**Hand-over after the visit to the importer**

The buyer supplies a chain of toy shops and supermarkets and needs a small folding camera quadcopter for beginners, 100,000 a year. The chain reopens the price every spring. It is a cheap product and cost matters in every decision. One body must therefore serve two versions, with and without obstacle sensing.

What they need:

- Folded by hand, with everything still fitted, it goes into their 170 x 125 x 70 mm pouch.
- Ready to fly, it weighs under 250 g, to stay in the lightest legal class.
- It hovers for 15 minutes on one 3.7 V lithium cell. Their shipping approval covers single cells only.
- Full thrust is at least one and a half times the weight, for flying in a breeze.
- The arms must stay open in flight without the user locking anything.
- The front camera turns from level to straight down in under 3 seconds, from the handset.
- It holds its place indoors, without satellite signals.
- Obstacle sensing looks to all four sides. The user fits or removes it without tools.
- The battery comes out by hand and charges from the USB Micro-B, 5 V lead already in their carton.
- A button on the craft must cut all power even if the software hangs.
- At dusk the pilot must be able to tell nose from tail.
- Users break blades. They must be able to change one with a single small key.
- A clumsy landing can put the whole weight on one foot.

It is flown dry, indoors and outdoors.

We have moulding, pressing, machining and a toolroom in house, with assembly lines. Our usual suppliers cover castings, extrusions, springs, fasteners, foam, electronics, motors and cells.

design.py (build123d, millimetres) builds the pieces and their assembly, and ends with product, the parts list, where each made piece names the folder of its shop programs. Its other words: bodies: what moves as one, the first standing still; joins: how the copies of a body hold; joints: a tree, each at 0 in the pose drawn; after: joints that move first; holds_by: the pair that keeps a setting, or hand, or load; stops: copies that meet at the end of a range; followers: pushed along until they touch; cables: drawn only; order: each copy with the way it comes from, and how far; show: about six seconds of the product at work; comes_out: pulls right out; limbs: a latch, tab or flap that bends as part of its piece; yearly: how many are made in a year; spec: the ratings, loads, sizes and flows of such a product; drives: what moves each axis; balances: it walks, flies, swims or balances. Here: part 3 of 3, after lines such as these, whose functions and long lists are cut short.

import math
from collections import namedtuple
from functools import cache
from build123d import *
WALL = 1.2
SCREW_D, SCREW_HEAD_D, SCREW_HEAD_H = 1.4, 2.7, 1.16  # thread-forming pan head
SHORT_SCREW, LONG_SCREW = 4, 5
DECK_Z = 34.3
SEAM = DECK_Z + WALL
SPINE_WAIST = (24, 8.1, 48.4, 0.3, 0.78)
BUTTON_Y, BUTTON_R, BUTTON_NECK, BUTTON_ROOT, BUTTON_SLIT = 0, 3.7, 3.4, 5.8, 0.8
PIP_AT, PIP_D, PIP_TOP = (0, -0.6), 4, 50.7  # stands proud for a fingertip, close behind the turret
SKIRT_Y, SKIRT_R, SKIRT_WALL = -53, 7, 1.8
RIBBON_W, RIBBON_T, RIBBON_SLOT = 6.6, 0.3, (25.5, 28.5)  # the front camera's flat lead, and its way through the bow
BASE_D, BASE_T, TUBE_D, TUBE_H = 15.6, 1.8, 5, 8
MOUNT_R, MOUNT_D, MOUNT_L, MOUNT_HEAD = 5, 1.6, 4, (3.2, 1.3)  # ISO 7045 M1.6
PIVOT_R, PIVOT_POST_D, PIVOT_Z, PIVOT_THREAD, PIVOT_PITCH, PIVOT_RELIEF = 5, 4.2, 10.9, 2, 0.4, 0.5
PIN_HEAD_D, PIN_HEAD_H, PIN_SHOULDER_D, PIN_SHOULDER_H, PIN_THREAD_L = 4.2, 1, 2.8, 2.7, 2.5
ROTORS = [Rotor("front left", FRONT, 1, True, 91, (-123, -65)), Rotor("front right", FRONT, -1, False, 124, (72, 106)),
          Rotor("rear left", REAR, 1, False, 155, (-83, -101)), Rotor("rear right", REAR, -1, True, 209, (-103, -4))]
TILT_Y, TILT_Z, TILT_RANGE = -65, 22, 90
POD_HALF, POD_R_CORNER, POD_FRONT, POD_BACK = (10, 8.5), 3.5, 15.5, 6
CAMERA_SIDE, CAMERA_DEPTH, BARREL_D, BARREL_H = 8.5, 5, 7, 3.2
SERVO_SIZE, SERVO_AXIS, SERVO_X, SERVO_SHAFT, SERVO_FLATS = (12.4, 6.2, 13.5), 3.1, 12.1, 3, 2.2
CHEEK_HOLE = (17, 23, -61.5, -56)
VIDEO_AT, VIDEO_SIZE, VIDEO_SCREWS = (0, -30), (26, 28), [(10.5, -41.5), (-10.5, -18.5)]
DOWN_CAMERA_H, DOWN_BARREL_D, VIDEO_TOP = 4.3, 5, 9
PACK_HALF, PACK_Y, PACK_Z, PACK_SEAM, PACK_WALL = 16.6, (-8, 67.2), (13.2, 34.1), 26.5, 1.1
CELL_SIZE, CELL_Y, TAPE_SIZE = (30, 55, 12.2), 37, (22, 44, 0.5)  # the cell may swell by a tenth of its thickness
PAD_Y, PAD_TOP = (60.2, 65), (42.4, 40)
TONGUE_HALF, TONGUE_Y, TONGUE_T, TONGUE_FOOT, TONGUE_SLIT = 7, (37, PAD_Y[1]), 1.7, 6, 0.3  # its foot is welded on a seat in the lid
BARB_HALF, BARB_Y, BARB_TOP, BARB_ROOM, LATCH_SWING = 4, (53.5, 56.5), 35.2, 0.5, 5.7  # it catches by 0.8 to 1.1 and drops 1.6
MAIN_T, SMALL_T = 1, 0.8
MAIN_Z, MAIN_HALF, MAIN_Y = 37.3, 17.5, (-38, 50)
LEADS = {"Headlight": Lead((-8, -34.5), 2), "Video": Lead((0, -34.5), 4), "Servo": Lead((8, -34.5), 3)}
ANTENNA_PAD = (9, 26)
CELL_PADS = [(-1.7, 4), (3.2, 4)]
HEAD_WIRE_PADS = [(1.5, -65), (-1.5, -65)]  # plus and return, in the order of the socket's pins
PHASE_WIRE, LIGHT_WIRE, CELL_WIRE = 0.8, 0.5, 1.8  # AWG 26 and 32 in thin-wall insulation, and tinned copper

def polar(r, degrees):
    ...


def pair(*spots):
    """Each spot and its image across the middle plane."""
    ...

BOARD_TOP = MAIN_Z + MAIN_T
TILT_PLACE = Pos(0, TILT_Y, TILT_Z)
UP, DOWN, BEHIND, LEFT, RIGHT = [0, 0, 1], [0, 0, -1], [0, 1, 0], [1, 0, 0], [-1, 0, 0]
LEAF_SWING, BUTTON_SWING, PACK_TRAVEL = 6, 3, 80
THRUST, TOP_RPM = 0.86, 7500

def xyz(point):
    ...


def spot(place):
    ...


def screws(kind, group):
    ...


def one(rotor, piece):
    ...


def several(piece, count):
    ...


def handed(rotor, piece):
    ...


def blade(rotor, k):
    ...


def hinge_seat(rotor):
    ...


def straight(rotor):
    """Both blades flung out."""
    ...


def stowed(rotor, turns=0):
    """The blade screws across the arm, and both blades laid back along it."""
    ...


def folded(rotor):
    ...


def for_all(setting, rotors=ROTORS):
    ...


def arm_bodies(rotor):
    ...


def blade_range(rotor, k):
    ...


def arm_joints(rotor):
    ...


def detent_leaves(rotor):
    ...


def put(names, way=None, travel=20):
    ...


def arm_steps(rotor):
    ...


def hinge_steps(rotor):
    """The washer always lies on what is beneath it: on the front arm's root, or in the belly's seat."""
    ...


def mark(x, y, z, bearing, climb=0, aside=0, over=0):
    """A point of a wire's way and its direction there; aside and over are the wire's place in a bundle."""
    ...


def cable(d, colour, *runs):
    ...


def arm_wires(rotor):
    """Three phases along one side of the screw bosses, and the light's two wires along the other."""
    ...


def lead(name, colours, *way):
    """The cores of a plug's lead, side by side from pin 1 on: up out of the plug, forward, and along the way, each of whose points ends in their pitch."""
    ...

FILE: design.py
def body_wires():
    (vx, vy), sockets_z = VIDEO_AT, VIDEO_TOP - SMALL_T - 0.7
    hole_x, hole_y = (CHEEK_HOLE[0] + CHEEK_HOLE[1]) / 2, (CHEEK_HOLE[2] + CHEEK_HOLE[3]) / 2
    pad_x, pad_y = HEAD_WIRE_PADS[0]
    cell_front, board_z = CELL_Y - CELL_SIZE[1] / 2, PACK_SEAM - SMALL_T
    return [
        *lead("Headlight", ("red", "black"), (-7.5, -45, 39.8, 275, -10, 0.6), (-4.8, -58, 38, 290, -10, 0.6), (0, pad_y, SEAM + SMALL_T + LIGHT_WIRE / 2, 270, 0, 2 * pad_x)),
        *lead("Video", ("red", "black", "white", "yellow"), (1, vy - 11.5, SEAM, 270, -90, 0.8), (vx + 4.5, vy - 11.5, VIDEO_TOP + 2.9, 270, -90, 1)),
        *lead("Servo", ("red", "black", "white"), (10, -45, 39.5, 300, -10, 0.6), (hole_x - 1, hole_y + 3.5, 38, 290, -15, 0.6), (hole_x, hole_y, DECK_Z, 270, -85, 0.6),
              (hole_x, TILT_Y + SERVO_SIZE[1] / 2, 30.5, 270, 0, 0.6)),
        # the front camera's flat lead slides in the bow's slot as the pod tilts, and has its slack behind it
        cable(RIBBON_T, "#c8821e", ("camera", [mark(0, TILT_Y - POD_FRONT + WALL + CAMERA_DEPTH, TILT_Z, 90), mark(0, TILT_Y + POD_BACK, TILT_Z, 90)]),
              ("frame", [mark(0, SKIRT_Y + 0.5, sum(RIBBON_SLOT) / 2, 90), mark(0, vy - 13.5, 21, 90, -90), mark(0, vy - 18.5, 11, 90, -90), mark(0, vy - 13, sockets_z, 90)])),
        cable(RIBBON_T, "#c8821e", ("frame", [mark(vx, vy + CAMERA_SIDE / 2, sockets_z - 0.8, 90), mark(vx, vy + 10, sockets_z, 90)])),
        cable(LIGHT_WIRE, "white", ("frame", [mark(*ANTENNA_PAD, BOARD_TOP, 110, 90), mark(ANTENNA_PAD[0] - 1.5, ANTENNA_PAD[1] + 4, 42.5, 95), mark(3, MAIN_Y[1] + 2, 42.5, 100)])),  # a quarter wave
        *[cable(CELL_WIRE, colour, ("battery", [mark(x, cell_front, board_z - (cell_front - y), 270), mark(x, y, board_z, 270, 90)])) for (x, y), colour in zip(CELL_PADS, ("black", "red"))],
    ]


# ======== The product ========

GREY, CHARCOAL, BLACK = "#78878c plastic", "#30383b plastic", "black plastic"
MOTOR = "brushless outrunner motor 1503, 4500 rpm/V, 0.18 ohm, 3.7 V 6.5 A, with two blade posts"
SERVO = "micro servo 2 g, 3.7 V, 250:1 plastic gears"


def made(name, material, finish, folder=None):
    return {name: {"folder": folder or name.lower().replace(" ", "_"), "material": material, "finish": finish}}


def bought(name, finish, material, grams, **more):
    return {"bought": name, "finish": finish, "material": material, "grams": grams, **more}


def tapped(spots, d, pitch, z0, z1):
    return [{"male": False, "d": d, "pitch": pitch, "from": xyz((x, y, z0)), "to": xyz((x, y, z1))} for x, y in spots]


product = {
    "name": "Folding camera quadcopter",
    "yearly": 100000,
    "pieces": {
        **made("Frame", "ABS", GREY), **made("Belly", "ABS", GREY), **made("Upper shell", "ABS", GREY),
        **made("Nose panel", "PC", "#111a28 plastic"),
        **made("Left headlight lens", "PC", "#b8ecff plastic"), **made("Right headlight lens", "PC", "#b8ecff plastic"),
        **{name: entry for r in ROTORS for part in ("arm", "cover") for name, entry in made(f"{r.name.capitalize()} {part}", "ABS", GREY).items()},
        **made("Hinge disc", "acetal (POM)", BLACK), **made("Arm lens", "PC", "clear"),
        **made("Blade A", "PA6", CHARCOAL), **made("Blade B", "PA6", CHARCOAL),
        "Blade screw": {"folder": "blade_screw", "material": "cold-heading steel C10C", "finish": "nickel",
                        "threads": [{"male": True, "d": PIVOT_THREAD, "pitch": PIVOT_PITCH, "from": [0, 0, -PIVOT_PITCH], "to": [0, 0, -PIN_THREAD_L]}]},
        **made("Camera bracket", "ABS", GREY), **made("Pod front", "ABS", CHARCOAL), **made("Pod back", "ABS", CHARCOAL),
        **made("Turret base", "ABS", GREY), **made("Turret cap", "ABS", GREY),
        **made("Battery tray", "ABS", GREY), **made("Battery lid", "ABS", GREY), **made("Battery latch", "ABS", GREY),
        **made("Cell tape", "foam", "white foam"), **made("Barometer foam", "foam", "black foam"),
        **{name: entry for board in ("Main", "Headlight", "Green light", "Red light", "Turret", "Charge") for name, entry in made(f"{board} board", "FR4", "green plastic").items()},
        "Motor base": bought(MOTOR, "aluminium", "aluminium", 0.9, threads=tapped([polar(MOUNT_R, a) for a in (0, 120, 240)], MOUNT_D, 0.35, 0, BASE_T)),
        "Motor stator": bought(MOTOR, "blackened steel", "electrical steel", 1.8),
        "Motor windings": bought(MOTOR, "copper", "copper", 1.7),
        "Motor bearing": bought(MOTOR, "steel", "steel", 0.12),
        "Motor bell": bought(MOTOR, "aluminium", "aluminium", 1.7, threads=tapped(pair((PIVOT_R, 0)), PIVOT_THREAD, PIVOT_PITCH, PIVOT_Z - PIVOT_RELIEF, TUBE_H + 0.3)),
        "Motor magnets": bought(MOTOR, "nickel", "neodymium", 0.9),
        "Motor shaft": bought(MOTOR, "steel", "steel", 0.15),
        "Motor clip": bought(MOTOR, "blackened steel", "spring steel", 0.02),
        "Hinge washer": bought("wave spring washer for bearing 624, 12.6 x 10 x 0.2, 15 N", "bright steel", "spring steel", 0.072, flexible=True),
        "Servo case": bought(SERVO, BLACK, "ABS", 1.9),
        "Servo output": bought(SERVO, "white plastic", "acetal", 0.1),
        "Front camera": bought("camera module 1080p, 8.5 mm, 3.3 V 0.3 W, on a flat lead", BLACK, "plastic", 0.8),
        "Down camera": bought("optical-flow camera module VGA, 8.5 mm, 3.3 V 0.1 W", BLACK, "plastic", 0.5),
        "Video module": bought("Wi-Fi video module for two cameras, 3.7 V 1.2 W, with chip antenna", "green plastic", "FR4", 2.6),
        "Cell": bought("lithium polymer pouch cell 12.2 x 30 x 55, 3.7 V 2000 mAh 15C", "aluminium", "lithium polymer", 40),
        "Battery plug": bought("blade battery plug, 2 poles, 30 A", BLACK, "PA6", 1.1),
        "Battery socket": bought("blade battery socket, 2 poles, 30 A", BLACK, "PA6", 0.8),
        **{f"{name} socket": bought(f"JST SH socket BM0{lead.ways}B-SRSS, 1 A", "white plastic", "PA6", 0.08) for name, lead in LEADS.items()},
        **{f"{name} plug": bought(f"JST SH plug SHR-0{lead.ways}V, 1 A", "white plastic", "PA6", 0.05) for name, lead in LEADS.items()},
        "Turret header": bought("connector, pin header 1 x 4, 2.54 mm", BLACK, "brass", 0.25),
        "Turret receptacle": bought("connector, socket strip 1 x 4, 2.54 mm", BLACK, "phosphor bronze", 0.35),
        "Infrared emitter": bought("infrared LED 3 mm, 940 nm, 1.3 V 20 mA", "#20242c plastic", "epoxy", 0.1),
        "Infrared receiver": bought("infrared receiver 38 kHz, 5 mm dome, 3 V", BLACK, "epoxy", 0.3),
        "Short screw": {"bought": f"TAPPING {SCREW_D}x{SHORT_SCREW}"},
        "Long screw": {"bought": f"TAPPING {SCREW_D}x{LONG_SCREW}"},
        "Motor screw": {"bought": f"ISO7045 M{MOUNT_D}x{MOUNT_L}"},
    },
    "bodies": {
        "frame": ["Frame-1"],
        **for_all(arm_bodies),
        "camera": ["Pod front-1", "Pod back-1", "Front camera-1", "Servo output-1", *screws("Short screw", "pod")],
        "battery": ["Battery tray-1", "Battery lid-1", "Battery latch-1", "Cell tape-1", "Cell-1", "Charge board-1", "Battery socket-1"],
    },
    "joins": [
        ["Turret base-1", "Upper shell-1", "snap"],  # a plug-in unit: about 7 N pulls it off over its ramps
        ["Battery lid-1", "Battery tray-1", "weld"], ["Battery latch-1", "Battery lid-1", "weld"],
        ["Cell tape-1", "Battery tray-1", "glue"], ["Cell-1", "Cell tape-1", "glue"], ["Barometer foam-1", "Upper shell-1", "glue"], ["Down camera-1", "Video module-1", "glue"],
        *[[f"{side} headlight lens-1", "Upper shell-1", "glue"] for side in ("Left", "Right")],  # cemented by the flange; the deck then backs them
        ["Battery socket-1", "Charge board-1", "solder"],
        *[[part, "Main board-1", "solder"] for part in ("Battery plug-1", "Turret receptacle-1", *[f"{name} socket-1" for name in LEADS])],
        *[[part, "Turret board-1", "solder"] for part in ("Turret header-1", "Infrared receiver-1", *several("Infrared emitter", 4))],
        *[[f"{name} plug-1", f"{name} socket-1", "press"] for name in LEADS],  # a friction lock that fingers undo
    ],
    "joints": [
        *[joint for r in ROTORS for joint in arm_joints(r)],
        {"name": "camera tilt", "type": "hinge", "on": "frame", "moves": "camera", "at": spot(TILT_PLACE), "axis": LEFT, "range": [0, TILT_RANGE]},
        {"name": "battery", "type": "slide", "on": "frame", "moves": "battery", "at": [0, CELL_Y, PACK_SEAM], "axis": BEHIND, "range": [0, PACK_TRAVEL],
         "comes_out": True, "after": {"latch": LATCH_SWING}, "holds_by": ["Battery latch-1", "Frame-1"]},
    ],
    "stops": [
        *[{"joint": f"{r.name} fold", "at": at, "between": [handed(r, "arm"), stop]} for r in ROTORS for at, stop in ((0, hinge_seat(r)), (r.arm.fold, "Frame-1"))],
        *[{"joint": f"{r.name} blade {k + 1}", "at": at, "between": [blade(r, k), blade(r, 1 - k)]} for r in ROTORS for k in (0, 1) for at in blade_range(r, k)],
        {"joint": "battery", "at": 0, "between": ["Battery lid-1", "Frame-1"]},
        {"joint": "latch", "at": LATCH_SWING, "between": ["latch", "Battery lid-1"]},
    ],
    "limbs": [
        *[leaf for r in ROTORS for leaf in detent_leaves(r)],
        {"name": "latch", "of": "Battery latch-1", "box": [[-TONGUE_HALF - 0.5, TONGUE_Y[0], PACK_Z[1] - TONGUE_T - 0.5], [TONGUE_HALF + 0.5, TONGUE_Y[1] + 0.5, PAD_TOP[0] + 1]],
         "at": [0, TONGUE_Y[0], PACK_Z[1] - TONGUE_T / 2], "axis": RIGHT, "range": [0, LATCH_SWING]},
        {"name": "power button", "of": "Upper shell-1", "at": [0, BUTTON_Y + BUTTON_R, SPINE_WAIST[2]], "axis": LEFT, "range": [0, BUTTON_SWING],
         "box": [[-BUTTON_R - 0.05, BUTTON_Y - BUTTON_R - 0.05, BOARD_TOP], [BUTTON_R + 0.05, BUTTON_Y + 2.4, PIP_TOP + 1]]},
    ],
    "followers": [{"joint": f"{r.name} leaf {k}", "between": [f"{r.name} leaf {k}", hinge_seat(r)], "toward": -1} for r in ROTORS for k in (1, 2)],

    "drives": [
        *[{"joint": f"{r.name} rotor", "by": [one(r, "Motor stator"), one(r, "Motor magnets")], "rated": 0.008, "peak": 0.012, "speed": TOP_RPM * 360 / 60} for r in ROTORS],
        {"joint": "camera tilt", "by": ["Servo case-1", "Servo output-1"], "rated": 0.007, "peak": 0.015, "speed": 45},
    ],
    "balances": True,  # it flies
    # Rails, all from the 3.7 V cell (30 A) behind its 30 A fuse and its protection (48 A; 32 A at the least, warm), through the 30 A blade plug:
    #   VBAT, always live: only the power latch, the main switch and the input of the regulator, which VSYS enables; 5 uA when off
    #   VSYS, behind the main switch and a shunt by which the flight controller holds it to 25 A; 7 A in hover, 20 A at full thrust:
    #     four three-phase bridges of 12 A switches with their controllers, 6.1 A each at peak torque, by three 0.8 mm wires to each motor (no brakes or encoders)
    #   LAMPS, 3.7 V behind a 0.2 A resettable fuse: the four arm lights, by two wires each, and the headlights, by the two-way lead, on one low-side switch, 70 mA
    #   EXTRAS, 3.7 V behind a 0.75 A resettable fuse, 0.5 A: video module by the four-way lead, which feeds both cameras by their flat leads; tilt servo by the three-way lead
    #   3.0 V regulator, 0.3 A: flight controller, inertial sensor, barometer, current amplifier, radio with its wire antenna, and the turret by its pin header
    #   USB, 5 V 0.3 A: the charger in the battery
    # The power button is the stop: held for 2 s, it makes the latch open the main switch, whatever the firmware does. There is no fan.
    "cables": [*[wire for r in ROTORS for wire in arm_wires(r)], *body_wires()],
    # The arms' wires are threaded as each hinge closes, soldered from above once the main board is in, and fixed to its edge with a bead of silicone.
    # The video module goes in with its supply lead; the front camera's lead is plugged under it before the belly closes. The steps list only the solid pieces
    "order": [
        *[arm_steps(r) for r in ROTORS],
        {"group": "belly", "steps": [put("Belly-1"), *[step for r in ROTORS[2:] for step in hinge_steps(r)]]},
        {"group": "video", "steps": [put("Video module-1"), put("Down camera-1", DOWN)]},
        {"group": "pod", "steps": [put("Pod front-1"), put("Front camera-1", BEHIND), put("Pod back-1", BEHIND), put(screws("Short screw", "pod"), BEHIND),
                                   put(["Servo case-1", "Servo output-1"], LEFT)]},
        {"group": "camera", "steps": [put("Camera bracket-1"), put("@pod", UP, 25)]},
        {"group": "main board", "steps": [put("Main board-1"), put("Battery plug-1", DOWN), put(["Turret receptacle-1", *[f"{name} socket-1" for name in LEADS]], UP)]},
        {"group": "upper shell", "steps": [put("Upper shell-1"), put("Nose panel-1", UP), put(screws("Short screw", "panel"), DOWN),
                                           put(["Left headlight lens-1", "Right headlight lens-1", "Barometer foam-1"], DOWN)]},
        {"group": "turret board", "steps": [put("Turret board-1"), put("Turret header-1", DOWN), put([*several("Infrared emitter", 4), "Infrared receiver-1"], UP)]},
        {"group": "turret", "steps": [put("Turret base-1"), put("@turret board", UP), put("Turret cap-1", UP), put(screws("Long screw", "turret"), DOWN)]},
        {"group": "charge board", "steps": [put("Charge board-1"), put("Battery socket-1", UP)]},
        {"group": "battery lid", "steps": [put("Battery lid-1"), put("Battery latch-1", UP)]},
        {"group": "battery", "steps": [put("Battery tray-1"), put("Cell tape-1", UP), put("Cell-1", UP), put("@charge board", UP), put("@battery lid", UP)]},
        put("Frame-1"),
        *[step for r in ROTORS[:2] for step in hinge_steps(r)],
        put("@camera", DOWN, 40), put(screws("Short screw", "bracket"), UP),
        put("@video", DOWN), put(screws("Short screw", "video"), DOWN),
        put("@belly", DOWN, 40), put(screws("Long screw", "belly"), DOWN),
        put("Headlight board-1", UP), put(screws("Short screw", "headlight board"), UP),
        put("@main board", UP), put(screws("Short screw", "main board"), UP), put([f"{name} plug-1" for name in LEADS], UP),
        put("@upper shell", UP), put(screws("Short screw", "shell"), DOWN, 45),
        put([blade(r, k) for r in ROTORS for k in (0, 1)], UP), put(several("Blade screw", 8), UP),
        put("@turret", UP), put("@battery", BEHIND, PACK_TRAVEL),
    ],
    "show": [
        {"light": True, "move": for_all(straight), "seconds": 0.6},
        {"move": {**{f"{r.name} rotor": stowed(r, 6)[f"{r.name} rotor"] for r in ROTORS}, "camera tilt": TILT_RANGE}, "seconds": 2.6, "steady": True},
        {"move": {**for_all(lambda r: stowed(r, 6)), "camera tilt": 0}, "seconds": 0.8},
        {"move": for_all(folded, ROTORS[2:]), "seconds": 1},
        {"move": for_all(folded, ROTORS[:2]), "seconds": 1},
    ],
    "spec": {"grams": 198,
             "volts": 3.7, "watts": 26, "run_hours": 0.25,  # in hover
             "loads": [{"on": one(r, "Motor base"), "newtons": THRUST, "way": UP} for r in ROTORS]},
}
